We want to sell a small ducted camera drone online for people who film indoors and close to others: estate agents, wedding crews, people learning to fly. It should be the 115 mm wheelbase class on standard 63 mm propellers (1.5 mm spigot, two M2 screws at 5 mm), so buyers find spares anywhere. Mid-priced, so cost matters, but it can't feel like a toy. About 10,000 a year. Most returns in this trade come from the first crash or a rough parcel, so customers must be able to change propellers and the guard at home with one small key.

Buyers bring their own four-cell packs: 14.8 V, 650 to 850 mAh, up to 90 g, 31 mm wide and 60 long, XT30 plug, 15 mm strap. Add a 30 g stripped action camera and that's 120 g to carry. I want six minutes of hover on about 95 W, and twice the loaded weight in thrust for short bursts. Without battery, stay under 240 g, and fit a 180 by 200 mm footprint with the antennas on. It works from 0 to 40 °C, dry. A 30 N bump against a wall mustn't push anything into the blades, and a 250 g crash shouldn't break the frame or throw the pack. Plugging in takes a 30 N push.

The video kit is settled: camera 20 mm wide and 21.2 high with an M2 thread each side, and a 10 W transmitter, 32.5 x 30.5 x 14.5 mm, with M1.6 threads on a 25.5 mm square. The picture has to be steady, and the camera must tilt from level to at least 35 degrees up. The maker does small mouldings, metal parts and circuit boards. They can't work fibre laminates, and final assembly is by hand.

# The design

**What the brief turns into**

The pieces come to an estimated 211 g without battery, so full flying mass is 211 + 90 + 30 = 331 g, or 3.2 N. Each rotor lifts 0.8 N in the hover.

A 250 g crash gives these loads:
- Pack: 0.09 × 9.81 × 250 = 221 N, so 110 N on each side of the strap.
- Motor with propeller, about 15 g: 37 N, taken as 40 N.

A 115 mm wheelbase puts each rotor axis 40.7 mm from both centre planes. The blade tips then span 144 mm, which leaves about 18 mm a side within 180 mm for tip gap and guard.

**Where the rotors go, and what carries them**

| Choice | Taken | Alternative | Why the alternative loses |
|---|---|---|---|
| Rotor side | Motors hang under a flat plate and push | Motors stand on the plate | The corner of a centred 31 × 60 pack is 27.3 mm from a rotor axis and the blade reaches 31.5. The pack would need a tower above the blades |
| Load-bearing plate | 2.5 mm aluminium 7075-T6 | Polycarbonate | Equal bending stiffness needs 2.5 × (71/2.3)^⅓ = 7.8 mm and a third more mass |
| | | Steel | 1.8 mm is as stiff, at nearly twice the mass |
| Guard | One moulding: four ducts, nose and belly | Four bolted rings and a tray | Five mouldings, more screws, and no direct tie from ring to ring |

The costs are that the plate's arms disturb the air entering the rotors, and that one broken ring means a new guard.

**Keeping the blades off the wall**

The duct bore is 33.5 mm in radius at its foot, about 2 mm outside the blade tips. The lip reaches 39.5 mm, so the guard is 2 × (40.7 + 39.5) = 160 mm wide. The ring's top opens into a bell mouth, which widens the gap to about 3 mm at the height of the tips, and a haunch under the lip stiffens the ring. I estimate that 1 mm of tip gap remains under 30 N, and that ring and blade meet near 41 N. Inboard, the rings rise into walls that reach the plate; a thin bridge ties the two rings on each side.

**Arms that survive the crash**

Windows lighten the plate and leave each motor on two bars. The narrowest diagonal bars are 5.3 mm wide. If the inner one at the front took the crash load alone, it would be stressed most where it starts to widen, 29 mm from the motor's axis: 40 × 29 / (5.3 × 2.5² / 6) = 210 MPa. The alloy yields near 480 MPa.

Three M2 press nuts ahead of the pack take the action camera's base. The strap runs through two milled anchors. The bar over each slot is 2.8 mm high, 2.2 thick and spans 17: 110 × 17 / 4 / (2.2 × 2.8² / 6) = 163 MPa.

**Rotor drive**

I buy 1505 outrunners of 4300 rpm per volt and drive the propellers directly. That winding gives 2.2 mN m per ampere.

| Each rotor | Speed | Thrust | Torque needed | Motor gives |
|---|---|---|---|---|
| Hover | 20,000 rpm | 0.8 N | 6 mN m | 15 lasting |
| Controller's limit | 45,000 rpm | 4 N | 31 mN m | 33 peak |

The propeller figures are estimates. Thrust passes through the motor's bearings into its base and the plate; the bearings' crash strength needs a test.

The battery plug, not the motors, limits the climb. It is rated 15 A lasting and 30 A in bursts. Hover takes about 6.5 A and current rises roughly with thrust to the power 1.5, so 2.5 times the weight needs 6.5 × 2.5^1.5 = 26 A. The processor caps the total at the plug's rating.

**A steady camera that still tilts**

Hover shakes the frame at 20,000 / 60 = 333 Hz. A rigid mount would pass that to the picture, so the camera sits in a hood on four hollow silicone balls. I estimate resonances of 129 Hz upright and 67 Hz across, both well below the hover. A shoulder screw through each ball catches the hood in a crash.

Two M2 screws are both pivot and clamp. Ledges in the hood stop the tilt at 0 and 40 degrees.

**Heat and wiring in the belly**

The transmitter stands on the belly floor, turned 45 degrees. Nine gills bring propeller wash over it and ten slots open the floor. On the ground there is no wash, so it stays at low power until the motors are armed.

The flight board hangs on four grommets at the plate's centre, with each edge facing a motor; three leads run to it under each arm. A narrow rear board carries the XT30, capacitor, USB-C socket and boot button. The two battery leads between the boards lie in a wave so that they don't tie the flight board down. Camera, transmitter and mast antenna have plugs.

The XT30 sits 5.5 mm from a standoff. Plugging in bends the board there with 30 × 5.5 / (8.4 × 1.6² / 6) = 46 MPa; FR4 breaks in bending at about 340 or more.

**What each piece is made of**

| Piece | Material | Process | What that asks of the shape |
|---|---|---|---|
| Guard | PC | Injection moulding | 1.1° draft, walls near 1.6 mm |
| Top plate | Aluminium 7075-T6 | Blanked, windows punched; holes machined; anodised | Some holes leave only 1.2 mm of metal at the edge, too little to punch |
| Strap anchors, 2 | Aluminium 7075-T6 | Milled, anodised | Inside corners that a cutter can reach |
| Camera hood | PC | Injection moulding | Open below for the core; slides for the pivot holes |
| Tail bracket | PA6 | Injection moulding | Slanted mast seat drilled afterwards |
| Receiver holder | PA6 | Injection moulding | Window in the floor to form the clips |
| Damping balls, grommets, antenna holder, USB cover | Silicone | Press moulding | Undercuts only where the rubber can stretch off the mould |
| Battery pad | EPDM | Die cutting | Flat, self-adhesive |
| Flight and service boards | FR4 | Etched, reflowed | Eight and six copper layers |

Motors, propellers, video kit, radio, antennas, connectors, fasteners and the warning label are bought.

**Closing it like a lid**

1. Stick the warning label under the guard, set six brass inserts in it and screw in the transmitter from below.
2. Press the nuts into the plate. Fit motors, standoffs and both boards, then solder the motor and receiver leads.
3. Add the receiver, anchors, camera with its hood, tail bracket and antennas.
4. Rest the plate's tail on the guard, half open. Join the camera and mast plugs, then the transmitter's lead.
5. Lower the plate and drive six screws. Push in the USB cover, stick on the pad and fit the propellers last.

Every screw takes a 1.5 mm hexagon key; the M2 button and countersunk heads must be ordered that way, as 1.3 mm is usual. Changing the guard means taking off the propellers, then undoing six screws on top and four under the transmitter. A replacement guard comes with its inserts set and its warning label on.

**Against the brief**

| Target | Verdict |
|---|---|
| 115 mm wheelbase, 63 mm propellers, 14.8 V | Met, with the 1.5 mm spigot and two M2 screws 5 mm apart |
| Camera and transmitter | Met: 20 mm between the hood's cheeks; 32.7 × 30.7 mm between the bay's ribs, 0.9 mm free above, M1.6 screws on the 25.5 mm square |
| 31 × 60 mm pack, XT30, 15 mm strap | Met. The anchors' gussets stand 31 mm apart only from 3.4 mm above the plate, so the battery pad is 4 mm thick; on a 2 mm pad, long edges rounded to less than 2 mm would touch the anchors |
| 180 × 200 mm footprint | Met: 160 × 175, including the mast |
| Under 240 g without battery | Met by estimate: 211 g, though over my own budget of 193 |
| 120 g payload, twice the weight in thrust | Estimated 2.5 times; to be tested |
| Six minutes on about 95 W | I take the 95 W to hold at 328 g, so 331 g needs 95 × (331 / 328)^1.5 = 96 W. 850 mAh, 80 % used: 12.6 × 0.8 / 96 h = 6.3 min. 650 mAh: about 5, missed. Six minutes takes 96 × 0.1 / (14.8 × 0.8) = 0.81 Ah, or 0.82 with the fuse; may we promise it for 850 mAh alone? Power to be tested |
| 30 N bump | Estimated 1 mm left; to be tested |
| 250 g crash | Arms and anchors hold by calculation when loaded at right angles to the plate. Nose first, only the grip of strap and pad holds the pack against 221 N: the strap tension needed, or an end stop, must be worked out. Whole craft to be tested |
| 30 N plugging in | Met: 46 MPa in the board |
| Tilt to 35° | Met: 0 to 40° |
| Steady picture; 0 to 40 °C | To be tested |
| Propellers and guard changed with one key | Met |
| Rough parcel | To be tested. The mast stands 15 mm behind the rings, so it gets its own pocket in the carton |
| 10,000 a year, mid-priced | Processes suit the volume; not costed, which must be done before release |

Weak spots, all still open:
- The ducts are open above and below, as on most ducted camera drones, so fingers can still reach the blades. A label of 12 × 30 mm under the guard's tail, on the side from which propellers are changed, says to unplug the battery before reaching in. The processor stops all four motors when one is blocked, which has to be tested. Do you want grilles over the ducts, at a cost in thrust and flight time? I need your answer before release.
- A new motor needs soldering. May that stay a repairer's job, or must the motors get plugs?
- Protection against a short is missed. A blown fuse would drop the craft, but a dead short drops it anyway and can set the pack alight, so a fuse must follow the battery plug; its rating, above the 30 A bursts, and a place for it on the crowded rear board have to be worked out.
- Flying mass is above the 250 g line that many countries draw. With your 120 g aboard, only a 130 g craft would meet it; can your customers accept the rules above it?

The model that follows still lacks the fuse, and can't be released without it. The fuse weighs about 1 g: at 332 g the hover takes 95 × (332 / 328)^1.5 = 97 W, and six minutes 97 × 0.1 / (14.8 × 0.8) = 0.82 Ah, which leaves 850 mAh only 4 % to spare.

design.py (build123d, millimetres) builds the pieces and their assembly, and ends with product, the parts list, where each made piece names the folder of its shop programs. Its other words: bodies: what moves as one, the first standing still; joins: how the copies of a body hold; joints: a tree, each at 0 in the pose drawn; holds_by: the pair that keeps a setting, or hand, or load; stops: copies that meet at the end of a range; cables: drawn only; order: each copy with the way it comes from, and how far; show: about six seconds of the product at work; yearly: how many are made in a year; spec: the ratings, loads, sizes and flows of such a product; drives: what moves each axis; tools: tool points with their payload; balances: it walks, flies, swims or balances. Part 1 of 2:

FILE: design.py
"""Pusher cinewhoop quadcopter: 115 mm wheelbase, 63 mm propellers, four-cell supply. The nose points to -y."""
import functools
import math

from build123d import *


# ---- Layout
WHEELBASE = 115
ARM = WHEELBASE / 2 / math.sqrt(2)  # each rotor axis from both centre planes
PLATE_TOP = 30  # over the belly's underside
PLATE_T = 2.5
SEAT = PLATE_TOP - PLATE_T  # where the plate lies on the guard
STACK = 25.5 / math.sqrt(2)  # 25.5 mm square stack pattern, turned 45 degrees
STACK_HOLES = [(STACK, 0), (0, STACK), (-STACK, 0), (0, -STACK)]
ROTORS = [(-ARM, -ARM), (ARM, -ARM), (ARM, ARM), (-ARM, ARM)]  # the first and third turn anticlockwise
DRAFT = 1.1
LEAN = math.tan(math.radians(DRAFT))
WALL = 1.6
DOWN = (Align.CENTER, Align.CENTER, Align.MAX)
UP = (Align.CENTER, Align.CENTER, Align.MIN)


def both(*points):
    """The points and their mirror images across the centre plane."""
    return [(side * x, *rest) for x, *rest in points for side in (1, -1)]


# ---- Fasteners
M2, M2_CLEAR, M16, M16_CLEAR = 2, 2.2, 1.6, 1.8
BUTTON_D, BUTTON_H, KEY = 3.6, 1.2, 1.5
COLLAR_D, SUNK_D = 4.3, 4
INSERT_D, INSERT_L = 3, 4  # the hole that the insert is sold for; its knurl stands 0.2 proud all round and melts into the wall
LOCK_NUT_AF, LOCK_NUT_BODY, LOCK_NUT_H = 4, 1.6, 2.2  # ISO 10511
NUT_BARREL, NUT_KNURL, NUT_TEETH, NUT_FLANGE, NUT_FLANGE_T, NUT_L = 2.95, 3.2, 12, 4.2, 0.6, 2.3  # press nuts
NUT_HOLE = 3
FRONT_SCREW = (4.6, -48.5)
SIDE_SCREW = (24.7, 0)
TAIL_SCREW = (8.5, 60)
ACTION_NUTS = [(0, -27), *both((3, -41))]  # for an action camera's base

# ---- Top plate: corners are (x, y, radius)
PAD_R = 6.8
FORK_X, FORK_ROOT, FORK_TIP, PLATE_END = 11.2, -54.5, -78.3, 65.5
COAX_SLOT_W, COAX_SLOT_END = 4, 57.9  # open at the tail, so that the mast's leads are laid in
PLATE_EDGE = [(FORK_X, FORK_ROOT, 2), (FORK_X, FORK_TIP, 2), (18.6, FORK_TIP, 3), (20.6, -68.3, 4), (38.8, -ARM - PAD_R, 4),
              (ARM + PAD_R, -ARM - PAD_R, PAD_R - 0.1), (ARM + PAD_R, PAD_R - ARM, PAD_R - 0.1), (37.6, PAD_R - ARM, 4), (19, -15.2, 4.5),
              (25.6, -8.8, 5), (28.1, 0, 25), (25.6, 8.8, 5), (19, 14.8, 4.5), (38, ARM - PAD_R, 4),
              (ARM + PAD_R, ARM - PAD_R, PAD_R - 0.1), (ARM + PAD_R, ARM + PAD_R, PAD_R - 0.1), (33.8, ARM + PAD_R, 6),
              (15, 59.9, 1.5), (15, 61.8, 1.5), (11, PLATE_END, 2), (COAX_SLOT_W / 2, PLATE_END, 0.8), (COAX_SLOT_W / 2, COAX_SLOT_END, 1.8)]
FRONT_WINDOW = [(33.7, -37.4, 2), (13.2, -16.9, 5), (6.3, -36, 30), (8.2, -51.3, 2), (18.9, -51.3, 3.8), (18.9, -61.3, 1.5), (33.7, -44.1, 2)]
REAR_WINDOW = [(34.9, 39.4, 1.5), (10, 57.2, 4.5), (5.8, 42, 25), (9, 24.3, 4), (19.8, 24.3, 4)]
PLATE_CHAMFER = 0.3
MOTOR_CIRCLE = 9  # four M2, the standard face of 14xx and 15xx motors
MOTOR_SCREWS = [(x + dx * MOTOR_CIRCLE / 2, y + dy * MOTOR_CIRCLE / 2) for x, y in ROTORS for dx, dy in ((1, 0), (0, 1), (-1, 0), (0, -1))]
XT30_Y, XT30_W, XT30_T, XT30_PITCH, XT30_PLAY = 53.7, 10.2, 5.2, 5, 0.25  # XT30 battery plug
XT30_KEY, XT30_RELIEF = (1.7, 1.3), 0.55  # the bevels at its minus end; the reliefs' centres lie so far inside its square corners
POST_Y, POST_L, POST_AF = 48.2, 5, 3.5
FRONT_POST_Y = 25  # under the pad
POSTS = [(0, POST_Y), (0, FRONT_POST_Y)]
TAIL_PEG, TAIL_PEG_D, TAIL_PEG_L = (5, 63.2), 2.3, 2.2  # two pegs hold the tail bracket on the plate until its screws go in

# ---- Guard
BORE, RING_FOOT, LIP_R = 33.5, 6.7, 39.5
MID_WALL = 34.5
TUB_R = 35.5  # the belly's side of the duct walls, at the floor
# Duct wall sections: angle from inboard, top, depth and radius of the bell mouth, lip radius, lip top, lip thickness, outer radius under the lip
RING = (13, 5.6, 38.4, LIP_R, 12.6, 1, 37.3)  # the haunch under the lip keeps the ring off the blades in a bump
SIDE_SWEEP = [(64, 30, 1.6, 34.8, 46, 30, 1.7, 35.7), (70, 29.4, 2.2, 35, 44.2, 29.9, 1.8, 35.7), (76, 27.6, 3.3, 35.3, 42.8, 28.6, 2, 35.7),
              (82, 24.7, 4.5, 35.5, 41.9, 25.4, 2.2, 35.7), (88, 21.2, 5.5, 35.8, 41.5, 21.3, 2.2, 35.7), (94, 17.7, 6, 36.4, 41.6, 17.3, 2, 35.6),
              (100, 14.6, 6, 37.2, 42.2, 14.1, 1.6, 35.9), (106, 13.3, 5.7, 38, 42.2, 12.9, 1.2, 36.6), (112, 13, 5.6, 38.3, 40.6, 12.6, 1, 37.1),
              (118, 13, 5.6, 38.4, 39.7, 12.6, 1, 37.3), (124, *RING)]
NOSE_SWEEP = [(260, *RING), (266, *RING), (272, 13.1, 5.7, 38.2, 39.4, 12.7, 1, 37.2), (278, 13.7, 6.2, 37.7, 39.2, 13.2, 0.9, 37),
              (284, 15.5, 7.5, 37.1, 38.8, 15.1, 0.8, 36.9), (290, 18.5, 9.5, 36.6, 38.5, 18.1, 0.8, 36.9), (296, 22, 11.5, 36.2, 38.3, 21.6, 0.8, 36.9),
              (302, 25.4, 12, 35.8, 38.1, 25, 0.8, 37.1), (308, 27.9, 9.5, 35.2, 37.9, 27.5, 0.8, 37.2), (314, 29.1, 5.5, 34.8, 37.8, 28.7, 0.8, 37.2),
              (320, 29.5, 2.5, 34.6, 37.8, 29.1, 0.8, 37.2), (326, 29.6, 1.6, 34.6, 37.8, 29.2, 0.8, 37.2)]
TAIL_SWEEP = [(angle, RING[0] + rise, RING[1] + rise / 2, *RING[2:4], RING[4] + rise, *RING[5:])  # the rear rings climb toward the tail
              for angle, rise in ((264, 0), (274, 0.2), (284, 0.7), (294, 1.5), (304, 2.35), (314, 3.05), (324, 3.4))]
BRIDGE_OUT, BRIDGE_IN, BRIDGE_EYE, BRIDGE_R, BRIDGE_Z = 67.6, 64.6, 52.5, 36, (11.2, 12.5)
RAMP_VENT = [(31, -3.4, 0.5), (40, 0, 0.7), (31, 3.4, 0.5)]
BELLY_SIDE, BELLY_FRONT, BELLY_END, TAIL_X, TAIL_WAIST = 28.8, -61, 64.4, 15.2, 14.3
NOSE_FOOT = [(0, -61.8), (3.8, -61.8), (6, -64.5), (18, -61.4)]
NOSE_BROW = [(0, -72.7), (4.3, -72.7), (9.7, -76.2), (20.8, -72.5)]
NOSE_HEIGHT = 25.2
NOSE_DIP = [(0, 20.3), (4.4, 20.3), (5.6, 19.5), (8.6, 19.6), (13.8, 23.4), (21, 24.9), (23, 27)]  # (x, z) of the nose's upper edge
NOSE_DIP_R = 36.6
EAR_RECESS = [(0, -90, 0), (25.4, -90, 0), (25.4, -10, 0), (28.5, 0, 25), (25.4, 10, 0), (25.4, 90, 0), (0, 90, 0)]
BOSS_D, CORE_D, CORE_TOP = 5.2, 2.6, 20.5
WIRE_NOTCH, CAMERA_NOTCH, NOTCH_DEPTH = (45, 10), (331, 6), 3  # angle, width
BOWL_HALF, BOWL_CORNER, BOWL_SLOPE = 16.9, 21.3, 1.5  # the transmitter's bay
VENT_W, VENT_PITCH, VENT_LENGTHS, VENT_START = 2.4, 5, (10, 10, 8), 3
PORT_W, PORT_TOP = 21, 9  # to the transmitter's USB socket and card
GILL_W, GILL_PITCH, GILLS = 4.6, 6.6, 3  # in each of the bay's other sides; they lead the propellers' wash over the transmitter, and stay open on the ground
PILOT_AT, PILOT_W, PILOT_PLAY, PILOT_LEVELS = 11.5, 1, 0.1, (3.6, 6.4)  # eight ribs guide the transmitter over its screw holes
TAIL_GATE_W, TAIL_GATE_Z, SADDLE_W = 11.4, 14.5, 5.4  # opening for the USB socket, which lies on a saddle when a plug is pushed in
LABEL_W, LABEL_L, LABEL_T, LABEL_Y = 12, 30, 0.2, 43  # the warning, on the flat underside between the rear ducts

# ---- Motor 1505, from its mounting face downward
BELL_D, BELL_TOP, BELL_SEAM, BELL_RIM, PROP_SEAT = 18.5, -4.2, -10.5, -12.2, -13.8
STATOR_D, STATOR_H, STATOR_TOP, SLOTS, POLES, AIR_GAP = 15, 5, -4.7, 12, 14, 0.15
YOKE_T, MAGNET_GAP = 0.9, 0.8  # the bell's steel ring, and the room between two magnets in it
BASE_T, BASE_LOBE, TUBE_D = 2.6, 3.6, 6.2
BEARING_D, BEARING_W, BEARING_TOPS, SHAFT_D = 5, 2.5, (-1.2, -8), 2  # 2 x 5 x 2.5
SPIGOT_D, SPIGOT_L, PROP_SCREW_R = 1.5, 3, 2.5  # T-mount propeller face
PROP_SCREW_TURN = 45  # between the blades
PROP_SCREWS = [tuple(Vector(PROP_SCREW_R, 0).rotate(Axis.Z, PROP_SCREW_TURN + turn))[:2] for turn in (0, 180)]

# ---- Propeller, from its seat downward. Blade sections: radius, leading and trailing edge across, their heights, thickness
PROP_D, BLADES, HUB_D, HUB_H = 63, 4, 9, 4
HUB_BORE, DIMPLE_D, DIMPLE_DEPTH = 1.55, 1.6, 0.4
# The sections' centres lie near one straight line, so that the spin stretches the blade and hardly bends it
BLADE = [(3, 2.9, -2.3, -0.65, -2.25, 2.1), (7, 4.45, -4.15, 0.3, -3.5, 1.8), (11, 5.5, -5.3, 0.85, -4.15, 1.3), (15, 5.8, -5.7, 0.95, -4.25, 1.05),
         (19, 5.7, -5.5, 0.85, -4.05, 0.9), (23, 5.3, -5.2, 0.55, -3.65, 0.8), (27.5, 4.7, -4.7, 0.15, -3.15, 0.7), (32, 3.5, -4.1, -0.3, -2.55, 0.6)]
NOSE_LAND, TRAILING_EDGE, CAMBER = 0.2, 0.3, 0.25
AEROFOIL = [(0, 0, 0), (0, 0, 0.5), (0.3, 1.6, 0.72), (0.65, 1.5, 0.35), (1, 0, 0)]  # control points: share of the chord, of the camber and of the thickness

# ---- Camera, its hood and dampers
PIVOT_Y, PIVOT_Z, TILT, TILT_RANGE = -63.5, 34.5, 20, (0, 40)
CAMERA_W, CAMERA_H, CAMERA_BACK, CAMERA_FRONT, LENS_FRONT, LENS_D, GLASS_D = 20, 21.2, 5.5, 7, 13, 19.2, 11.4
CAMERA_SHAPE = [(7, -CAMERA_H / 2, 1), (9.8, -7.4, 1), (9.8, 3.6, 2), (5.2, CAMERA_H / 2, 1)]
EAR_X, EAR_YS, EAR_R, EAR_Z, EAR_T, EAR_POCKET_D, EAR_POCKET = 14.7, (-71.5, -55.5), 3.7, 34.3, 2.9, 5.2, 1.5
EAR_FACET, EAR_SWEEP = 1.9, 1
DAMPERS = both(*((EAR_X, y) for y in EAR_YS))
HOOD_WALL, HOOD_ARCH = 1.5, 9.3
HOOD_ROWS = [(-76, 48.8), (-71, 51.2), (-66, 52), (-61, 50.2), (-56, 47.3), (-50.5, 42.6)]  # (y, crown)
HOOD_CHIN, HOOD_RAKE = -74.8, 14
HOOD_PANEL = (11, 9, -65, 0.3)  # width, length, y, depth
LOBE_R, STOP_RISE, STOP_L, HOOD_ROOM_END = 3, 5.4, 1.3, -52.35
(HIP_X, HIP_Z, _), (CROWN_X, CROWN_Z, _) = CAMERA_SHAPE[2:]
STOP_X = HIP_X + (CROWN_X - HIP_X) * (STOP_RISE - HIP_Z) / (CROWN_Z - HIP_Z)
STOP_Y = PIVOT_Y + STOP_RISE * math.tan(math.radians(TILT_RANGE[1] / 2))  # the camera's shoulder meets this corner at both ends of the tilt
BALL_D, BALL_FOOT_D, BALL_TOP_D = 6.2, 3.8, 4.8
# The ball's foot grips the screw's shoulder; its neck and flange float clear of the shoulder and the head, which only catch the hood in a crash
NECK_D, NECK_BORE, FLANGE_D, FLANGE_T, BALL_WALL, BALL_BORE, BALL_SOLE = 3.9, 2.9, 5, 0.6, 0.55, 1.8, 0.7
SHOULDER_D, SHOULDER_L, SHOULDER_THREAD = 2, 7, 3  # it seats on the end of the press nut
BALL_H, NECK_H = EAR_Z - PLATE_TOP, EAR_T - EAR_POCKET

# ---- Strap anchors and battery pad
ANCHOR_IN, ANCHOR_OUT, ANCHOR_L, ANCHOR_H, ANCHOR_WALL, ANCHOR_FOOT, GUSSET_T, GUSSET_ANGLE = 14.2, 21.5, 25.6, 10, 2.2, 1.5, 1.5, 30
ANCHOR_GAP, ANCHOR_R, ANCHOR_SHOULDER = 9.6, 1.6, 3
STRAP_SLOT = (17, 3.2, 5.6)  # for 15 mm webbing: length, height, middle
ANCHOR_SCREWS = [(16.4, -7.7), (16.4, 7.7)]
PAD_T, PAD_HOLE = 4, 4.6  # it lifts a 31 mm pack to where the anchors' gussets clear its edges
PAD_EDGE = [(13.8, -18.7, 6), (13.8, 22, 9), (8.2, 27.5, 10), (5.2, 41, 4)]

# ---- Tail bracket and antennas
BRACKET_FRONT, BRACKET_BACK, BRACKET_H, BRACKET_RIDGE, BRACKET_HEEL = 57.2, 68, 3.2, 61.5, 0.8
BRACKET_EDGE = [(10.2, BRACKET_FRONT, 0.6), (11.6, 60.4, 2), (15.3, 60.8, 0.6), (15.3, 65, 1), (11, BRACKET_BACK, 1)]
BRACKET_POCKET_D, BRACKET_POCKET = 4.2, 1.3
SKIRT_W, SKIRT_H, SKIRT_SLOT = 17, 6.5, 3.6
TOWER_W, TOWER_FOOT, TOWER_L = 6.5, 58.5, 5.3
HORN_X = 7.95
HORN_ROWS = [(63, 4.3, 1.9), (BRACKET_BACK, 4.3, 2.2), (73.1, 2.8, 3.8)]  # y, width, top
PRONG_W, PRONG_H, PRONG_GRIP, PRONG_END = 2.2, 1.6, 0.2, 80.4  # each arm runs on through its cup, under the antenna
BARB, BARB_L, BARB_TIP = 0.6, 2, (1.4, 1.2)  # and ends in a head that stands out all round
MAST_TILT, MAST_D, MAST_GRIP, MAST_L, MAST_HEAD_D, MAST_HEAD_L = 32, 3.1, 5.5, 34.6, 13.2, 14.9
MAST_SEAT, MAST_SLIT, SLIT_STARTS, SLIT_STEP = 3, 1.4, (61, 63), 3.1  # slit from the seat right through to the back: the leads are laid in, and the tower springs round the stem
DIPOLE_Y, DIPOLE_Z, DIPOLE_SPAN, DIPOLE_WIRE, SLEEVE_D, SLEEVE_L, DIPOLE_TUBE = 78, 33.4, 56.4, 0.8, 2.3, 11.5, 2
CUP_R, CUP_W, YOKE_W, YOKE_H, YOKE_DEPTH = 4.8, 4.4, 17, 9, 4.4

# ---- Boards and what stands on them
BOARD_T = 1.6
FC_TOP, FC_SIZE, FC_CORNER, FC_HOLE = 24, 38, 21.3, 3.2
GROMMET_D, GROMMET_BORE, GROMMET_FOOT = 4.4, 2, 1.6
SERVICE_TOP = SEAT - POST_L
SERVICE_UNDER = SERVICE_TOP - BOARD_T
SERVICE_EDGE = [(8, 22.6, 1), (8, 26, 4), (2.6, 40.7, 36), (7.4, 55.6, 1), (5.3, 57.4, 1), (5.3, 65.6, 0.6)]
CAN_Y, CAN_D, CAN_L, CAN_PITCH, CAN_WELL = 32, 10, 12, 5, 0.5  # its well in the floor
USB_MOUTH, USB_W, USB_H, USB_L, USB_SHELL = 66.9, 8.94, 3.26, 7.35, 0.3  # USB-C receptacle
USB_Z = SERVICE_UNDER - USB_H / 2
COVER_W, COVER_H, COVER_T, COVER_DEPTH, COVER_SQUEEZE = 10.6, 4.6, 1.4, 3, 0.25
TAB_W, TAB_T, TAB_L, TAB_BEAD = 6, 1.2, 4.5, 1.9  # to pull the cover out by
HOLDER_Y, HOLDER_W, HOLDER_FLOOR, HOLDER_END, HOLDER_LEDGE = (41.2, 58.3), 9.2, 1.4, 0.9, 4.6  # it ends short of the USB socket's solder pads
CLIP_T, CLIP_L, CLIP_BARB, CLIP_PLAY, PEG_Y, PEG_D = 0.75, 3, 0.35, 0.25, 44.4, 1.5
CHEEK_T, CHEEK_ROOT = 1.1, 2.8  # four cross ribs with cheeks keep the receiver between the clips
KEEPER_W, KEEPER_H, KEEPER_LEAD_IN = 1.8, 1.5, 0.3  # on the front wall, beside the leads: the receiver tips on its clips, and this keeps it from sliding out
RECEIVER_W, RECEIVER_L, RECEIVER_T = 10, 15, 1
RECEIVER_Y = sum(HOLDER_Y) / 2
VTX_L, VTX_W, VTX_H, VTX_R, VTX_Z, VTX_SEAT, VTX_SOCKET_Z = 32.5, 30.5, 14.5, 3.5, 2.6, 1.3, 13
COAX_SOCKETS, COAX_PLUG_D, COAX_PLUG_H, WELL = [(-6.5, -13), (-2.5, -13)], 2, 1.4, 1  # U.FL, in wells in the transmitter's top
CAMERA_SOCKET, CAMERA_PLUG = (7.5, 9.4), (7, 4, 2.2)  # in its side: along it and above its foot; the plug's length, height and thickness
SOCKET_W, SOCKET_H, SOCKET_L, PLUG_W, PLUG_H, PLUG_IN, PLUG_PROUD = 8, 2.9, 4.25, 7, 1.9, 3.2, 1.8  # JST SH, six ways
SOCKET_ZS = (FC_TOP + SOCKET_H / 2, FC_TOP - BOARD_T - SOCKET_H / 2)  # the transmitter's on top, the service board's below
MOTOR_LEAD, FEED_LEAD, SIGNAL_LEAD, RADIO_LEAD, COAX, CAMERA_LEAD = 1.3, 2.2, 0.6, 0.7, 1.13, 2


# ---- Drawing helpers
def mirrored(half):
    """A whole outline from its +x half."""
    return [*half, *((-x, *rest) for x, *rest in reversed(half) if x)]


def outline(corners, plane=Plane.XY):
    """The face inside corners (x, y) or (x, y, radius)."""
    points, bends, edges = [Vector(*c[:2]) for c in corners], [], []
    for k, corner in enumerate(corners):
        here, radius = points[k], corner[2] if len(corner) > 2 else 0
        back, ahead = (points[k - 1] - here).normalized(), (points[(k + 1) % len(points)] - here).normalized()
        half = math.radians(back.get_angle(ahead)) / 2
        run = radius / math.tan(half)
        bends.append((here + back * run, here + (back + ahead).normalized() * radius * (1 / math.sin(half) - 1), here + ahead * run) if radius else (here,))
    for bend, following in zip(bends, bends[1:] + bends[:1]):
        if len(bend) > 1:
            edges.append(Edge.make_three_point_arc(*bend))
        edges.append(Edge.make_line(bend[-1], following[0]))
    face = Face(Wire(edges))
    return plane.from_local_coords(face if face.normal_at().Z > 0 else -face)


def prism(*levels):
    """A solid with straight sides through outlines given as (z, corners)."""
    return Solid.make_loft([outline(corners, Plane.XY.offset(z)).outer_wire() for z, corners in levels], ruled=True)


def box_corners(x0, x1, y0, y1, radius=0):
    return [(x0, y0, radius), (x1, y0, radius), (x1, y1, radius), (x0, y1, radius)]


def cone(x, y, z0, z1, r0, r1):
    base = Plane((x, y, z0))
    return Solid.make_cone(r0, r1, z1 - z0, base) if r0 != r1 else Solid.make_cylinder(r0, z1 - z0, base)


def chain(*runs):
    """A closed wire through points; points in a list make a curve from the first to the last, drawn toward those between."""
    runs = [run if isinstance(run, list) else [run] for run in runs]
    edges = []
    for run, following in zip(runs, runs[1:] + runs[:1]):
        if len(run) > 1:
            edges.append(Edge.make_bezier(*run))
        edges.append(Edge.make_line(run[-1], following[0]))
    return Wire(edges)


# ---- Top plate
def xt30_corners(play=0.0, r=0.0):
    """The XT30 housing's outline, square at its plus end; with play, grown by that much."""
    w, t, slope = XT30_W / 2 + play, XT30_T / 2 + play, math.atan2(XT30_KEY[1], XT30_KEY[0])
    x, y = XT30_W / 2 - XT30_KEY[0] + play * math.tan(slope / 2), XT30_T / 2 - XT30_KEY[1] + play * math.tan(math.pi / 4 - slope / 2)
    return [(-w, -t, r), (x, -t, r), (w, -y, r), (w, y, r), (x, t, r), (-w, t, r)]


XT30_OPENING = xt30_corners(XT30_PLAY, 1.1)
XT30_RELIEFS = [(XT30_RELIEF - XT30_W / 2, XT30_Y + side * (XT30_T / 2 - XT30_RELIEF)) for side in (1, -1)]


def plate_windows():
    return [FRONT_WINDOW, REAR_WINDOW, *([(-x, y, r) for x, y, r in w] for w in (FRONT_WINDOW, REAR_WINDOW))]


ANCHOR_HOLES = both(*ANCHOR_SCREWS)
PLATE_SUNK_HOLES = [*STACK_HOLES, *POSTS]
PLATE_SCREW_HOLES = [*MOTOR_SCREWS, *both(FRONT_SCREW, SIDE_SCREW, TAIL_SCREW, TAIL_PEG), *PLATE_SUNK_HOLES, *XT30_RELIEFS]
PLATE_NUT_HOLES = [*ANCHOR_HOLES, *ACTION_NUTS, *DAMPERS]


def make_top_plate():
    with BuildPart() as plate:
        with BuildSketch():
            add(outline(mirrored(PLATE_EDGE)))
            add([outline(window) for window in plate_windows()], mode=Mode.SUBTRACT)
            with Locations((0, XT30_Y)):
                add(outline(XT30_OPENING), mode=Mode.SUBTRACT)
        extrude(amount=PLATE_T)
        chamfer(plate.edges().group_by(Axis.Z)[-1], PLATE_CHAMFER)
        with Locations(Plane.XY.offset(PLATE_T)):
            with Locations(*PLATE_SCREW_HOLES):
                Hole(M2_CLEAR / 2)
            with Locations(*PLATE_SUNK_HOLES):
                CounterSinkHole(M2_CLEAR / 2, SUNK_D / 2, counter_sink_angle=90)
            with Locations(*PLATE_NUT_HOLES):
                Hole(NUT_HOLE / 2)
    return plate.part


# ---- Guard: drawn for +x, where end is -1 for the front duct and 1 for the rear one
def duct_r(z):
    return BORE + (z - RING_FOOT) * LEAN


def round_duct(angle, r, z, end):
    """A point at radius r from a rotor's axis; angle 0 lies inboard, 90 toward the other duct of that side."""
    return Vector(ARM - r * math.cos(math.radians(angle)), end * (ARM - r * math.sin(math.radians(angle))), z)


def wall_curves(top, depth, mouth, lip, lip_top, lip_t, outer):
    """The bell mouth, and the curve under the lip, as (radius, z)."""
    foot, under = BORE + WALL, top - 2.2
    knee = under - 3.4
    return ([(duct_r(top - depth), top - depth), (duct_r(top) + 0.07 * (mouth - BORE), top - depth / 7), (mouth, top)],
            [(lip, lip_top - lip_t), (outer, under), (foot + (outer - foot) * (knee - RING_FOOT) / (under - RING_FOOT), knee)])


def wall_section(row, end):
    mouth, underside = ([round_duct(row[0], r, z, end) for r, z in curve] for curve in wall_curves(*row[1:]))
    return chain(round_duct(row[0], BORE, RING_FOOT, end), mouth, round_duct(row[0], row[4], row[5], end), underside, round_duct(row[0], BORE + WALL, RING_FOOT, end))


def smoothed(rows):
    """The rows, with one more on a fair curve between each two."""
    padded, out = [rows[0], *rows, rows[-1]], [rows[0]]
    for a, b, c, d in zip(padded, padded[1:], padded[2:], padded[3:]):
        out += [((b[0] + c[0]) / 2, *(min(max((9 * (q + r) - p - s) / 16, min(q, r)), max(q, r)) for p, q, r, s in list(zip(a, b, c, d))[1:])), c]
    return out


def duct_parts(section, nose_rows=NOSE_SWEEP):
    """Both ducts of one side: the ramp where they meet, the rings, and the sweeps up to the nose and the tail."""
    start = SIDE_SWEEP[-1]
    ramp = Solid.make_loft([section(row, -1) for row in smoothed(SIDE_SWEEP)]).split(Plane.XZ, Keep.TOP)
    rings = [Solid.revolve(Face(section(start, end)), stop - start[0], Axis((ARM, end * ARM, 0), (0, 0, end))) for end, stop in ((-1, NOSE_SWEEP[0][0]), (1, TAIL_SWEEP[0][0]))]
    return [ramp, ramp.mirror(Plane.XZ), *rings, *(Solid.make_loft([section(row, end) for row in smoothed(rows)]) for end, rows in ((-1, nose_rows), (1, TAIL_SWEEP)))]


def duct_sector(start, stop, end, r):
    corners = [round_duct(start, radius, z, end) for radius, z in ((0, 0), (r, 0), (r, 40), (0, 40))]
    return Solid.revolve(Face(chain(*corners)), stop - start, Axis((ARM, end * ARM, 0), (0, 0, end)))


def nose_block(back=0.0, top=NOSE_HEIGHT, foot=RING_FOOT, reach=-50):
    """What lies behind the nose's facets, these moved back by that much."""
    def level(z):
        k = (z - RING_FOOT) / (NOSE_HEIGHT - RING_FOOT)
        front = [(a + (c - a) * k + back * aside, b + (d - b) * k + back) for (a, b), (c, d), aside in zip(NOSE_FOOT, NOSE_BROW, (0, -0.5, -0.3, 0))]
        return z, [*front, (front[-1][0], reach), (0, reach)]
    return prism(level(foot), level(top))


def nose_dip(into=0.0):
    """The room over the nose's upper edge."""
    over = Solid.extrude(outline([*NOSE_DIP, (NOSE_DIP[-1][0], 40), (0, 40)], Plane.XZ.offset(-BELLY_FRONT + 1)), (0, -30, 0))
    return over.cut(cone(ARM, -ARM, 15, 41, NOSE_DIP_R - into, NOSE_DIP_R - into - 26 * LEAN))


def boss(x, y, toward):
    """A screw boss, tied to the wall that lies toward that point."""
    way = math.degrees(math.atan2(toward[1] - y, toward[0] - x))
    levels = [(z, box_corners(-r, 2 * BOSS_D, -r, r, r - 0.3)) for z, r in ((RING_FOOT, BOSS_D / 2 + 0.2), (SEAT + 15, BOSS_D / 2 - 0.15))]
    return prism(*levels).rotate(Axis.Z, way).translate((x, y, 0))


def bowl_corners(half, corner):
    """The +x half of a square turned 45 degrees, with its corners cut."""
    flat = half * math.sqrt(2) - corner
    return [(0, -corner), (flat, -corner), (corner, -flat), (corner, flat), (flat, corner), (0, corner)]


def tub(grow=0.0):
    """The room inside the belly, open at the top."""
    floor, top = RING_FOOT + WALL - grow, SEAT + 13
    side, back, spread = BELLY_SIDE - WALL + grow, BELLY_END - WALL + grow, (top - floor) * LEAN
    room = prism((floor, box_corners(0, side, -55, back - 0.6)), (top, box_corners(0, side + spread / 2, -55, back - 0.6 + spread / 2)))
    room = room.fuse(nose_block(2 - grow, top, floor) & Solid.make_box(18 + grow, 90, 50, Plane((0, -100, 0))))
    room = room.cut(*(cone(ARM, end * ARM, 0, top + 1, TUB_R - grow + 0.1, TUB_R - grow - 0.5) for end in (-1, 1)))
    if not grow:
        room = room.cut(boss(*FRONT_SCREW, (ARM, -ARM)), boss(*SIDE_SCREW, (ARM, 0)), boss(*TAIL_SCREW, (ARM, TAIL_SCREW[1])))
        room = room.fuse(cone(0, CAN_Y, floor - CAN_WELL, floor + 1, CAN_D / 2 + 0.5, CAN_D / 2 + 0.6))
    bowl = prism((WALL - grow / 2, bowl_corners(BOWL_HALF + grow, BOWL_CORNER + grow)), (floor + 0.5, bowl_corners(BOWL_HALF + BOWL_SLOPE + grow, BOWL_CORNER + 0.4 + grow)))
    return room.fuse(bowl)


def plate_recess(lower=0.0):
    return Solid.extrude(outline(EAR_RECESS, Plane.XY.offset(SEAT - lower)), (0, 0, 15))


def notch(angle, width, end):
    """A gap in the top of a duct wall."""
    across = Plane(round_duct(angle, BORE - 2, SEAT, end), x_dir=round_duct(angle + 90, 1, 0, end) - round_duct(0, 0, 0, end), z_dir=round_duct(angle, 1, 0, end) - round_duct(0, 0, 0, end))
    up = math.copysign(1, across.y_dir.Z)
    return Solid.extrude(outline(mirrored([(width / 2 + 1, up, 0), (width / 2 - 0.5, -up * NOTCH_DEPTH, 1)]), across), across.z_dir * 5)


def bay_openings():
    """Under the duct walls, to the transmitter's sides: the port in the front duct at +x, and gills in the other three."""
    def opening(turn, middle, width):
        levels = [(z, box_corners(BOWL_HALF - 1.5 + inset, 27 - inset, middle + inset - width / 2, middle + width / 2 - inset, 1)) for z, inset in ((-1, 0), (PORT_TOP, 0.7))]
        return prism(*levels).rotate(Axis.Z, turn)
    return [opening(-45, 0, PORT_W), *(opening(turn, (k - (GILLS - 1) / 2) * GILL_PITCH, GILL_W) for turn in (45, 135, 225) for k in range(GILLS))]


def pilot_ribs():
    """Two on each side of the bay, upright at the foot and sloping back into the wall above."""
    knee, top = PILOT_LEVELS
    ribs = []
    for turn, size in ((-45, VTX_W), (45, VTX_L), (135, VTX_W), (225, VTX_L)):
        face, wall = size / 2 + PILOT_PLAY, BOWL_HALF + BOWL_SLOPE
        profile = [(face, 1), (face, knee), (wall, top), (wall + 0.3, top), (BOWL_HALF + 0.5, 1)]
        ribs += [Solid.extrude(outline(profile, Plane.XZ.offset(along - PILOT_W / 2)), (0, -PILOT_W, 0)).rotate(Axis.Z, turn) for along in (PILOT_AT, -PILOT_AT)]
    return ribs


def boss_cores():
    sizes = ((RING_FOOT - 1, CORE_D / 2 + 0.1), (CORE_TOP, CORE_D / 2 - 0.1))
    corner = prism(*((z, box_corners(-r, 3 + r, -r, r, r - 0.2)) for z, r in sizes)).rotate(Axis.Z, 30).translate((*TAIL_SCREW, 0))
    return [corner, *(cone(x, y, sizes[0][0], sizes[1][0], sizes[0][1], sizes[1][1]) for x, y in (FRONT_SCREW, SIDE_SCREW))]


def belly_block():
    """The solid middle between the four ducts."""
    def level(z):
        side, inset = BELLY_SIDE + (z - RING_FOOT) * LEAN, abs(z - TAIL_WAIST) * LEAN
        x, y = TAIL_X - inset, BELLY_END - inset
        return z, [(0, BELLY_FRONT), (side, BELLY_FRONT), (side, 45), (x, 45), (x, y), (0, y)]
    block = prism(level(RING_FOOT), level(TAIL_WAIST), level(SEAT + 0.7))
    block = block.cut(*(cone(ARM, end * ARM, 0, 40, duct_r(0), duct_r(40)) for end in (-1, 1)))
    return block.cut(duct_sector(SIDE_SWEEP[0][0], NOSE_SWEEP[-1][0], -1, MID_WALL), duct_sector(SIDE_SWEEP[0][0], 180, 1, MID_WALL))


def nose_flank():
    return cone(ARM, -ARM, 0, 30, 33.6, 36.7)


def bridge():
    """The web that ties the two rings of one side."""
    with BuildPart() as web:
        with BuildSketch(Plane.XY.offset(BRIDGE_Z[0])):
            add(outline(box_corners(BRIDGE_EYE - 3, BRIDGE_OUT + 10, -17, 17)))
            with Locations((ARM, -ARM), (ARM, ARM)):
                Circle(LIP_R - 1.3, mode=Mode.SUBTRACT)
            with Locations((BRIDGE_OUT + BRIDGE_R, 0)):
                Circle(BRIDGE_R, mode=Mode.SUBTRACT)
            add(outline([(BRIDGE_EYE - 1.5, 0, 1.3), (BRIDGE_IN, -8.2, 1.5), (BRIDGE_IN, 8.2, 1.5)]), mode=Mode.SUBTRACT)
        extrude(amount=BRIDGE_Z[1] - BRIDGE_Z[0])
    return web.part.solids().sort_by(SortBy.VOLUME)[-1]


@functools.cache
def make_guard():
    ducts, web = duct_parts(wall_section), bridge()
    with BuildPart() as half:
        add(belly_block())
        add(ducts)
        add(nose_block().cut(nose_flank()))
        add(web)
        add(prism((0, bowl_corners(BOWL_HALF + WALL - 0.3, BOWL_CORNER + WALL - 0.2)), (RING_FOOT, bowl_corners(BOWL_HALF + BOWL_SLOPE + WALL - 0.3, BOWL_CORNER + WALL + 0.1))))
        add(nose_dip(), mode=Mode.SUBTRACT)
        add(plate_recess(), mode=Mode.SUBTRACT)
        add(tub(), mode=Mode.SUBTRACT)
        add([notch(*WIRE_NOTCH, -1), notch(*WIRE_NOTCH, 1), notch(*CAMERA_NOTCH, -1), *boss_cores()], mode=Mode.SUBTRACT)
        extrude(outline(RAMP_VENT, Plane.XY.offset(RING_FOOT)), PLATE_TOP, mode=Mode.SUBTRACT)
        with Locations(*((x, y, SEAT) for x, y in (FRONT_SCREW, SIDE_SCREW, TAIL_SCREW))):
            Hole(INSERT_D / 2, INSERT_L + 1.3)
    with BuildPart() as guard:
        add(half.part)
        mirror(about=Plane.YZ)
        add([cone(x, y, 1, VTX_Z, BOSS_D / 2 + 0.3, BOSS_D / 2 + 0.2) for x, y in STACK_HOLES])  # the transmitter stands on these pads
        with Locations(*(Plane((x, y, 0), z_dir=(0, 0, -1)) for x, y in STACK_HOLES)):
            CounterBoreHole(M16_CLEAR / 2, 1.7, VTX_SEAT, VTX_Z + 1)
        with BuildSketch():
            for k in range(1 - len(VENT_LENGTHS), len(VENT_LENGTHS)):
                length = VENT_LENGTHS[abs(k)]
                with Locations(Rot(Z=45)), Locations(*both((VENT_START + length / 2, k * VENT_PITCH))):
                    SlotOverall(length, VENT_W)
        extrude(amount=WALL, mode=Mode.SUBTRACT)
        add(pilot_ribs())
        add(bay_openings(), mode=Mode.SUBTRACT)
        gate = mirrored([(TAIL_GATE_W / 2 + 0.3, SEAT + 1, 0), (TAIL_GATE_W / 2, TAIL_GATE_Z, 1), (SADDLE_W / 2 + 0.2, TAIL_GATE_Z, 1), (SADDLE_W / 2, SERVICE_UNDER - USB_H, 0.5)])
        extrude(outline(gate, Plane.XZ.offset(-BELLY_END - 1)), 4, mode=Mode.SUBTRACT)
    return guard.part


# ---- Bought: warning label and propellers
def make_warning_label():
    """From the belly's underside downward; its print runs along the craft."""
    with BuildPart() as label:
        with BuildSketch():
            RectangleRounded(LABEL_W, LABEL_L, 1)
        extrude(amount=-LABEL_T)
    return label.part


def blade_curve(row, side):
    """One face of the aerofoil, from its round nose to the trailing edge: side is 1 for the upper face, -1 for the lower."""
    x, lead, trail, lead_z, trail_z, thick = row
    edges = lambda along: (NOSE_LAND + along * (TRAILING_EDGE - NOSE_LAND)) / 2
    return [Vector(x, lead + along * (trail - lead), lead_z + along * (trail_z - lead_z) + arch * CAMBER + side * max(full * thick, edges(along))) for along, arch, full in AEROFOIL]


@functools.cache
def make_propeller_ccw():
    blade = Solid.make_loft([chain(blade_curve(row, 1), blade_curve(row, -1)[::-1]) for row in BLADE]) & cone(0, 0, -10, 10, PROP_D / 2, PROP_D / 2)
    with BuildPart() as propeller:
        Cylinder(HUB_D / 2, HUB_H, align=DOWN)
        with PolarLocations(0, BLADES):
            add(blade)
        CounterSinkHole(HUB_BORE / 2, HUB_BORE / 2 + 0.3, counter_sink_angle=90)
        with Locations(*PROP_SCREWS):
            Hole(M2_CLEAR / 2)
        with Locations(*((-y, x, -HUB_H) for x, y in PROP_SCREWS)):
            Cylinder(DIMPLE_D / 2, DIMPLE_DEPTH, align=UP, mode=Mode.SUBTRACT)
    return propeller.part


def make_propeller_cw():
    right_handed = make_propeller_ccw()
    with BuildPart() as propeller:
        add(right_handed)
        mirror(about=Plane.XZ.rotated((0, 0, PROP_SCREW_TURN)), mode=Mode.REPLACE)
    return propeller.part


# ---- Camera hood and dampers
def hood_body(inset=0.0, foot=EAR_Z):
    """The hood's arch, solid; with an inset, the room in it."""
    half, sections = CAMERA_W / 2 + HOOD_WALL + 0.1 - inset * (1 + 0.1 / HOOD_WALL), []
    for y, crown in HOOD_ROWS:
        spring = max(crown - HOOD_ARCH, EAR_Z + 1)
        at = lambda z: half - (z - EAR_Z) * LEAN / 2
        top = crown - inset
        arch = [Vector(x, y, z) for x, z in mirrored([(at(spring), spring), (at(top), top), (0, top + (top - spring) / 3)])]
        sections.append(chain(Vector(at(foot), y, foot), arch, Vector(-at(foot), y, foot)))
    return Solid.make_loft(sections)


def hood_front():
    return Plane((0, HOOD_CHIN, EAR_Z), x_dir=(1, 0, 0), z_dir=(0, math.cos(math.radians(HOOD_RAKE)), -math.sin(math.radians(HOOD_RAKE))))


HOOD_BACK = Plane((0, HOOD_ROOM_END + HOOD_WALL - 0.1, EAR_Z + 5), z_dir=(0, -1, -LEAN))


def hood_room():
    """The room for the camera, with a ledge in each haunch that ends its tilt."""
    room = hood_body(HOOD_WALL, EAR_Z - 5).split(Plane((0, HOOD_ROOM_END, EAR_Z + 5), z_dir=(0, -1, -LEAN)), Keep.TOP)
    ledge = prism(*((z, box_corners(STOP_X - lean, EAR_X, STOP_Y - lean, STOP_Y + STOP_L + lean)) for z, lean in ((PIVOT_Z + STOP_RISE, 0), (55, 0.3))))
    return room.cut(ledge, ledge.mirror(Plane.YZ))


@functools.cache
def make_camera_hood():
    shell = hood_body().split(hood_front(), Keep.TOP).split(HOOD_BACK, Keep.TOP)
    width, length, y, depth = HOOD_PANEL
    panel = Solid.extrude(outline(box_corners(-width / 2, width / 2, y - length / 2, y + length / 2, 0.8), Plane.XY.offset(45)), (0, 0, 10)).cut(hood_body().translate((0, 0, -depth)))
    front, rear, inner, outer = *EAR_YS, CAMERA_W / 2 + 0.8, EAR_X + EAR_R
    facets = lambda y: [(outer - EAR_FACET, y - EAR_R, 1.5), (outer, y - EAR_R + EAR_FACET, 1.5), (outer, y + EAR_R - EAR_FACET, 1.5), (outer - EAR_FACET, y + EAR_R, 1.5)]
    ears = [[(inner, front - EAR_R + 0.9, 0), (EAR_X - 1.5, front - EAR_R, 3), *facets(front), (inner, front + EAR_R, 0)],
            [(inner, rear - EAR_R, 0), *facets(rear), (inner, rear + EAR_R + EAR_SWEEP, 0)]]
    with BuildPart() as hood:
        add(shell)
        add(panel, mode=Mode.SUBTRACT)
        with BuildSketch(Plane.XY.offset(EAR_Z)):
            add([outline(ear) for ear in ears])
            mirror(about=Plane.YZ)
        extrude(amount=EAR_T)
        add(hood_room(), mode=Mode.SUBTRACT)
        for side in (1, -1):  # the cheeks reach down round the pivot
            with BuildSketch(Plane.YZ.offset(side * CAMERA_W / 2)):
                add(outline([(PIVOT_Y - LOBE_R - 0.6, EAR_Z, 0), (PIVOT_Y - LOBE_R + 0.6, PIVOT_Z - LOBE_R, 2), (PIVOT_Y + LOBE_R - 0.6, PIVOT_Z - LOBE_R, 2), (PIVOT_Y + LOBE_R + 0.6, EAR_Z, 0)]))
            extrude(amount=side * (HOOD_WALL + 0.1))
        with Locations(*((x, y, EAR_Z + EAR_T) for x, y in DAMPERS)):
            CounterBoreHole(NECK_D / 2, EAR_POCKET_D / 2, EAR_POCKET, EAR_T + 1)
        with Locations(Plane((0, PIVOT_Y, PIVOT_Z), z_dir=(1, 0, 0))):
            Hole(M2_CLEAR / 2)
    return hood.part


def make_damping_ball():
    neck_top = BALL_H + NECK_H
    with BuildPart() as ball:
        with BuildSketch(Plane.XZ):
            with BuildLine():
                outside = ThreePointArc((BALL_FOOT_D / 2, 0), (BALL_D / 2, BALL_H / 2), (BALL_TOP_D / 2, BALL_H))
                inside = ThreePointArc((NECK_BORE / 2, BALL_H - 0.1), (BALL_D / 2 - BALL_WALL, BALL_H / 2), (BALL_FOOT_D / 2 - 0.1, BALL_SOLE))
                Polyline(outside @ 1, (NECK_D / 2, BALL_H), (NECK_D / 2, neck_top), (FLANGE_D / 2, neck_top), (FLANGE_D / 2, neck_top + FLANGE_T), (NECK_BORE / 2, neck_top + FLANGE_T), inside @ 0)
                Polyline(inside @ 1, (BALL_BORE / 2, BALL_SOLE), (BALL_BORE / 2, 0), outside @ 0)
            make_face()
        revolve(axis=Axis.Z)
    return ball.part


def make_board_grommet():
    tall = SEAT - FC_TOP
    with BuildPart() as grommet:
        with BuildSketch(Plane.XZ):
            add(outline([(GROMMET_BORE / 2, -BOARD_T - GROMMET_FOOT), (GROMMET_D / 2, -BOARD_T - GROMMET_FOOT, 0.5), (GROMMET_D / 2, -BOARD_T), (FC_HOLE / 2, -BOARD_T),
                         (FC_HOLE / 2, 0), (GROMMET_D / 2, 0), (GROMMET_D / 2, tall, 0.5), (GROMMET_BORE / 2, tall)]))
        revolve(axis=Axis.Z)
    return grommet.part


# ---- Strap anchors and pad
def make_strap_anchor():
    inner, half = ANCHOR_OUT - ANCHOR_WALL, ANCHOR_L / 2
    toe = ANCHOR_H - (inner - ANCHOR_IN) / math.tan(math.radians(GUSSET_ANGLE))
    with BuildPart() as anchor:
        with BuildSketch():
            add(outline(box_corners(ANCHOR_IN, ANCHOR_OUT, -half, half, 1)))
        extrude(amount=ANCHOR_H)
        with BuildSketch(Plane.XZ):
            Polygon((ANCHOR_IN, toe), (inner, ANCHOR_H), (ANCHOR_IN, ANCHOR_H), align=None)
        extrude(amount=ANCHOR_L, both=True, mode=Mode.SUBTRACT)
        with BuildSketch(Plane.XY.offset(ANCHOR_FOOT)):
            add(outline(box_corners(0, inner, GUSSET_T - half, half - GUSSET_T, ANCHOR_R)))
        extrude(amount=ANCHOR_H, mode=Mode.SUBTRACT)
        with BuildSketch(Plane.YZ):
            add(outline(mirrored([(half, 0, 0), (half, ANCHOR_H, ANCHOR_SHOULDER)])))
        extrude(amount=ANCHOR_OUT, mode=Mode.INTERSECT)
        with BuildSketch(Plane.YZ):
            with Locations((0, STRAP_SLOT[2])):
                SlotOverall(STRAP_SLOT[0], STRAP_SLOT[1])
            Rectangle(ANCHOR_GAP, 2 * STRAP_SLOT[2])
        extrude(amount=ANCHOR_OUT, mode=Mode.SUBTRACT)
        with Locations(*ANCHOR_SCREWS):
            Cylinder(M2_CLEAR / 2, 2 * ANCHOR_FOOT, mode=Mode.SUBTRACT)
    return anchor.part


def pad_corners():
    """The pad's edge, with a notch round the flight board's front screw."""
    front, r = PAD_EDGE[0][1], PAD_HOLE / 2
    return mirrored([(r, r - STACK, r - 0.3), (r, front, 0.5), *PAD_EDGE])


def make_battery_pad():
    with BuildPart() as pad:
        with BuildSketch():
            add(outline(pad_corners()))
            with Locations((0, STACK)):
                Circle(PAD_HOLE / 2, mode=Mode.SUBTRACT)
        extrude(amount=PAD_T)
    return pad.part


# ---- Tail bracket, from the plate's top
MAST_WAY = Vector(0, math.sin(math.radians(MAST_TILT)), math.cos(math.radians(MAST_TILT)))
MAST_ACROSS = Vector(0, MAST_WAY.Z, -MAST_WAY.Y)
TOWER_BROW = Vector(0, TOWER_FOOT, BRACKET_H) + MAST_WAY * TOWER_L
MAST_MOUTH = TOWER_BROW + MAST_ACROSS * TOWER_W / 2


def horn(x):
    """One of the two arms that carry the antenna holder, with its prong and head."""
    across = lambda y, corners: outline([(x + u, z) for u, z in mirrored(corners)], Plane.XZ.offset(-y)).outer_wire()
    arm = Solid.make_loft([across(y, [(width / 2, 0), (width / 2 - 0.1, top - 0.6), (width / 2 - 0.6, top)]) for y, width, top in HORN_ROWS], ruled=True)
    prong = Solid.make_loft([across(y, [(PRONG_W / 2, 0), (PRONG_W / 2, PRONG_H)]) for y in (HORN_ROWS[-1][0], PRONG_END)], ruled=True)
    head = Solid.make_loft([across(PRONG_END, [(PRONG_W / 2 + BARB, -BARB), (PRONG_W / 2 + BARB, PRONG_H + BARB)]),
                            across(PRONG_END + BARB_L, [(BARB_TIP[0] / 2, 0), (BARB_TIP[0] / 2, BARB_TIP[1])])], ruled=True)
    return [arm, prong, head]


def mast_slit():
    """Its lower and its upper part, which both begin inside the mast's seat."""
    blade = lambda start, *levels: prism(*((z, box_corners(-MAST_SLIT / 2 - lean, MAST_SLIT / 2 + lean, start - lean, BRACKET_BACK + 1)) for z, lean in levels))
    return [blade(SLIT_STARTS[0], (-1, 0.1), (SLIT_STEP, 0)), blade(SLIT_STARTS[1], (SLIT_STEP, 0), (9, 0.15))]


@functools.cache
def bracket_blank():
    """The bracket as moulded."""
    heel = MAST_MOUTH + MAST_ACROSS * TOWER_W / 2
    side = [(TOWER_FOOT - 1.6 * MAST_WAY.Y / MAST_WAY.Z, BRACKET_H - 1.6), (TOWER_BROW.Y, TOWER_BROW.Z), (heel.Y, heel.Z), (heel.Y + 0.2, 0.4), (TOWER_FOOT, 0.4)]
    tower = Solid.make_loft([outline([(y, z) for y, z in side]).outer_wire().transform_geometry(Matrix([[0, -k * LEAN, 1, k * (TOWER_W / 2 + BRACKET_H * LEAN)], [1, 0, 0, 0], [0, 1, 0, 0], [0, 0, 0, 1]])) for k in (-1, 1)], ruled=True)
    skirt_y = PLATE_END + 0.7
    with BuildPart() as bracket:
        with BuildSketch():
            add(outline(mirrored(BRACKET_EDGE)))
        extrude(amount=BRACKET_H, taper=DRAFT)
        with BuildSketch(Plane.YZ):
            Polygon((BRACKET_RIDGE, BRACKET_H), (BRACKET_BACK, BRACKET_HEEL), (BRACKET_BACK, BRACKET_H), align=None)
        extrude(amount=20, both=True, mode=Mode.SUBTRACT)
        add([tower, *horn(HORN_X), *horn(-HORN_X)])
        for x0, x1 in ((SKIRT_SLOT / 2, SKIRT_W / 2), (-SKIRT_W / 2, -SKIRT_SLOT / 2)):  # two flaps close the tail over the USB socket
            add(prism((-SKIRT_H, box_corners(x0 + 0.2, x1 - 0.2, skirt_y + 0.15, BRACKET_BACK - 0.35)), (0, box_corners(x0, x1, skirt_y, BRACKET_BACK - 0.2))))
        add(mast_slit(), mode=Mode.SUBTRACT)
        with Locations(*both(TAIL_PEG)):
            Cylinder(TAIL_PEG_D / 2, TAIL_PEG_L, align=DOWN)
        chamfer([edge for edge in bracket.edges().filter_by(GeomType.CIRCLE) if abs(edge.center().Z + TAIL_PEG_L) < 0.01], 0.4)
        with Locations(*((x, y, BRACKET_H) for x, y in both(TAIL_SCREW))):
            CounterBoreHole(M2_CLEAR / 2, BRACKET_POCKET_D / 2, BRACKET_POCKET, BRACKET_H)
    return bracket.part


def make_tail_bracket():
    blank = bracket_blank()
    with BuildPart() as bracket:
        add(blank)
        with Locations(Plane(MAST_MOUTH, z_dir=MAST_WAY)):
            Hole(MAST_SEAT / 2, 10)
    return bracket.part


def make_antenna_holder():
    """About the T antenna's axis. It is stretched over the heads of the bracket's arms, and the antenna is pressed into its back."""
    with BuildPart() as holder:
        with BuildSketch(Plane.XZ):
            with Locations((0, -0.6)):
                Ellipse(YOKE_W / 2, YOKE_H / 2)
            add(outline([(-5.5, -2, 0), (-2, -7.4, 1), (2, -7.4, 1), (5.5, -2, 0)]))
        extrude(amount=YOKE_DEPTH / 2, both=True)
        with Locations(*both((HORN_X, 0, 0))):
            Cylinder(CUP_R, CUP_W, rotation=(0, 90, 0))
        with Locations(*both((HORN_X, 0, PLATE_TOP + PRONG_H / 2 - DIPOLE_Z))):
            Box(PRONG_W - PRONG_GRIP, 2 * CUP_R, PRONG_H, mode=Mode.SUBTRACT)
        with Locations((0, PRONG_END - DIPOLE_Y, 0)):  # a flat for the heads to bear on
            Box(4 * HORN_X, CUP_R, CUP_R, align=(Align.CENTER, Align.MIN, Align.MAX), mode=Mode.SUBTRACT)
        with BuildSketch(Plane.YZ):
            Circle(DIPOLE_TUBE / 2)
            Polygon((0, -0.75), (1.2, -0.75), (CUP_R, -1.3), (CUP_R, 1.3), (1.2, 0.75), (0, 0.75), align=None)
        extrude(amount=20, both=True, mode=Mode.SUBTRACT)
        with BuildSketch(Plane.XZ.offset(DIPOLE_TUBE / 2)):  # room for the antenna's feed and its lead
            RectangleRounded(7.4, 3.6, 0.5)
            with Locations((0, -4)):
                Rectangle(1.8, 8)
        extrude(amount=-CUP_R, mode=Mode.SUBTRACT)
    return holder.part

# ---- Boards (bare), receiver holder and USB cover
def flight_board_corners():
    """In the board's own axes, which lie at 45 degrees to the craft's."""
    half = FC_SIZE / 2
    flat = FC_CORNER * math.sqrt(2) - half
    return mirrored([(flat, -half, 1), (half, -flat, 1), (half, flat, 1), (flat, half, 1)])


FC_HOLES = both((STACK / math.sqrt(2), STACK / math.sqrt(2)), (STACK / math.sqrt(2), -STACK / math.sqrt(2)))
# The board's four edges face the motors: the edge's direction, and the hand on which its bridge lies
FC_EDGES = [(180, -1), (270, 1), (0, -1), (90, 1)]
PHASE_OUT, PHASE_ALONG, PHASE_HOLE = 17.25, (0.5, 4.5, 8.5), 1.4
FEED_OUT, FEED_ALONG, FEED_HOLE = 16.5, -8.25, 2  # battery leads
PLUG_OUT, PLUG_ALONG = 15.25, -6.5  # sockets for the transmitter and the service board
SOCKET_MOUTH = PLUG_OUT + 2.6
RADIO_PADS, LINK_PADS, LEAD_PITCH = (-8.25, -9.5), (0, 29.2), 1.5
SERVICE_FEEDS = both((2.5, 39))  # far enough from the flight board for the leads to bow between
CAN_LEADS, CAN_LEAD_D = both((CAN_PITCH / 2, CAN_Y)), 0.7
XT30_PINS, XT30_PIN_D = both((XT30_PITCH / 2, XT30_Y)), 1.5


def on_edge(k, out, along):
    """A place on the flight board, measured toward motor k and along that edge."""
    turn, hand = FC_EDGES[k]
    place = Vector(out, hand * along).rotate(Axis.Z, turn)
    return round(place.X, 3), round(place.Y, 3)


PHASE_PADS = [[on_edge(k, PHASE_OUT, along) for along in PHASE_ALONG] for k in range(4)]
FEED_PADS = [on_edge(k, FEED_OUT, FEED_ALONG) for k in (2, 3)]  # plus, minus


def make_flight_board():
    with BuildPart() as board:
        with BuildSketch():
            add(outline(flight_board_corners()))
            for places, d in ((FC_HOLES, FC_HOLE), (sum(PHASE_PADS, []), PHASE_HOLE), (FEED_PADS, FEED_HOLE)):
                with Locations(*places):
                    Circle(d / 2, mode=Mode.SUBTRACT)
        extrude(amount=BOARD_T)
    return board.part


def make_service_board():
    with BuildPart() as board:
        with BuildSketch():
            add(outline(mirrored(SERVICE_EDGE)))
            for places, d in ((POSTS, M2_CLEAR), ([(0, PEG_Y)], PEG_D + 0.2), (CAN_LEADS, CAN_LEAD_D + 0.3), (XT30_PINS, XT30_PIN_D + 0.3), (SERVICE_FEEDS, FEED_HOLE)):
                with Locations(*places):
                    Circle(d / 2, mode=Mode.SUBTRACT)
        extrude(amount=BOARD_T)
    return board.part


CLIP_X = RECEIVER_W / 2 + 0.1
HOLDER_WINDOW = (XT30_Y - 2.8, XT30_Y + 2.8)
HOLDER_DEPTH = HOLDER_LEDGE + RECEIVER_T


def standing(plane, corners, half):
    """A profile drawn out to both sides of its plane, with draft from the holder's floor downward."""
    return Solid.make_loft([chain(*(plane.from_local_coords((u, z, side * (half + (z + HOLDER_FLOOR) * LEAN))) for u, z in corners)) for side in (1, -1)], ruled=True)


def make_receiver_holder():
    """From the service board's underside downward."""
    (front, back), half = HOLDER_Y, HOLDER_W / 2
    with BuildPart() as holder:
        with BuildSketch():
            add(outline(box_corners(-half, half, front, back, 0.5)))
            add(outline(box_corners(-CLIP_X - CLIP_T, CLIP_X + CLIP_T, HOLDER_WINDOW[0] - CHEEK_T, HOLDER_WINDOW[1] + CHEEK_T)))
            add(outline(box_corners(-CLIP_X, CLIP_X, *HOLDER_WINDOW)), mode=Mode.SUBTRACT)
            with Locations((0, POST_Y)):
                Circle(M2_CLEAR / 2, mode=Mode.SUBTRACT)
        extrude(amount=-HOLDER_FLOOR)
        for y, way in ((front, 1), (back, -1)):  # end walls, each with a ledge for the receiver
            steps = [(0, HOLDER_FLOOR), (0.05, HOLDER_DEPTH), (HOLDER_END, HOLDER_DEPTH), (HOLDER_END + 0.05, HOLDER_LEDGE), (HOLDER_END + 0.7, HOLDER_LEDGE), (HOLDER_END + 0.75, HOLDER_FLOOR)]
            add(standing(Plane.YZ, [(y + way * a, -b) for a, b in steps], half - 0.5))
        keeper = [(0.05, 0), (0.1, KEEPER_H), (HOLDER_END - 0.05 - KEEPER_LEAD_IN, KEEPER_H), (HOLDER_END - 0.05, KEEPER_H - KEEPER_LEAD_IN), (HOLDER_END, 0)]
        add(standing(Plane.YZ.offset(half - 0.5 - KEEPER_W / 2), [(front + a, -HOLDER_DEPTH - b) for a, b in keeper], KEEPER_W / 2))
        for way in (1, -1):  # clips, each on a rail that twists a little as well
            catch = HOLDER_DEPTH + CLIP_PLAY
            hook = [(0, HOLDER_FLOOR), (0.05, catch), (-CLIP_BARB - 0.1, catch), (-CLIP_BARB - 0.1, catch + 0.25), (0.2, catch + 1.25), (CLIP_T - 0.08, catch + 1.25), (CLIP_T, HOLDER_FLOOR)]
            add(standing(Plane.XZ.offset(-XT30_Y), [(way * (CLIP_X + a), -b) for a, b in hook], CLIP_L / 2))
            rib = [(CHEEK_ROOT - CLIP_X, HOLDER_FLOOR), (CHEEK_ROOT - CLIP_X + 0.1, HOLDER_LEDGE), (0, HOLDER_LEDGE), (0, HOLDER_DEPTH - 0.2), (0.2, HOLDER_DEPTH + 0.2), (CLIP_T - 0.08, HOLDER_DEPTH + 0.2), (CLIP_T, HOLDER_FLOOR)]
            for y in (HOLDER_WINDOW[0] - CHEEK_T / 2, HOLDER_WINDOW[1] + CHEEK_T / 2):
                add(standing(Plane.XZ.offset(-y), [(way * (CLIP_X + a), -b) for a, b in rib], CHEEK_T / 2))
        with Locations((0, PEG_Y)):
            Cone(PEG_D / 2, PEG_D / 2 - 0.05, BOARD_T - 0.3, align=(Align.CENTER, Align.CENTER, Align.MIN))
    return holder.part


def make_usb_cover():
    """From the socket's mouth: a flange with a tab outside, and a ring that goes in round the socket's tongue."""
    w, h = USB_W - 2 * USB_SHELL, USB_H - 2 * USB_SHELL
    with BuildPart() as cover:
        with BuildSketch():
            SlotOverall(COVER_W, COVER_H)
        extrude(amount=COVER_T)
        fillet(cover.edges().group_by(Axis.Z)[-1], 0.5)
        with BuildSketch(Plane.YZ):
            with Locations((0, COVER_T)):
                Rectangle(TAB_T, TAB_L - TAB_BEAD / 2, align=(Align.CENTER, Align.MIN))
            with Locations((0, COVER_T + TAB_L - TAB_BEAD / 2)):
                Circle(TAB_BEAD / 2)
        extrude(amount=TAB_W / 2, both=True)
        with BuildSketch():
            SlotOverall(w + COVER_SQUEEZE, h + COVER_SQUEEZE)
            RectangleRounded(6.9, 1.1, 0.4, mode=Mode.SUBTRACT)
        extrude(amount=-COVER_DEPTH)
    return cover.part


# ---- Bought: the motor's parts
STATOR_BOTTOM = STATOR_TOP - STATOR_H
TUBE_END = BEARING_TOPS[1] - BEARING_W
CAP_INSIDE = STATOR_BOTTOM - 1.5
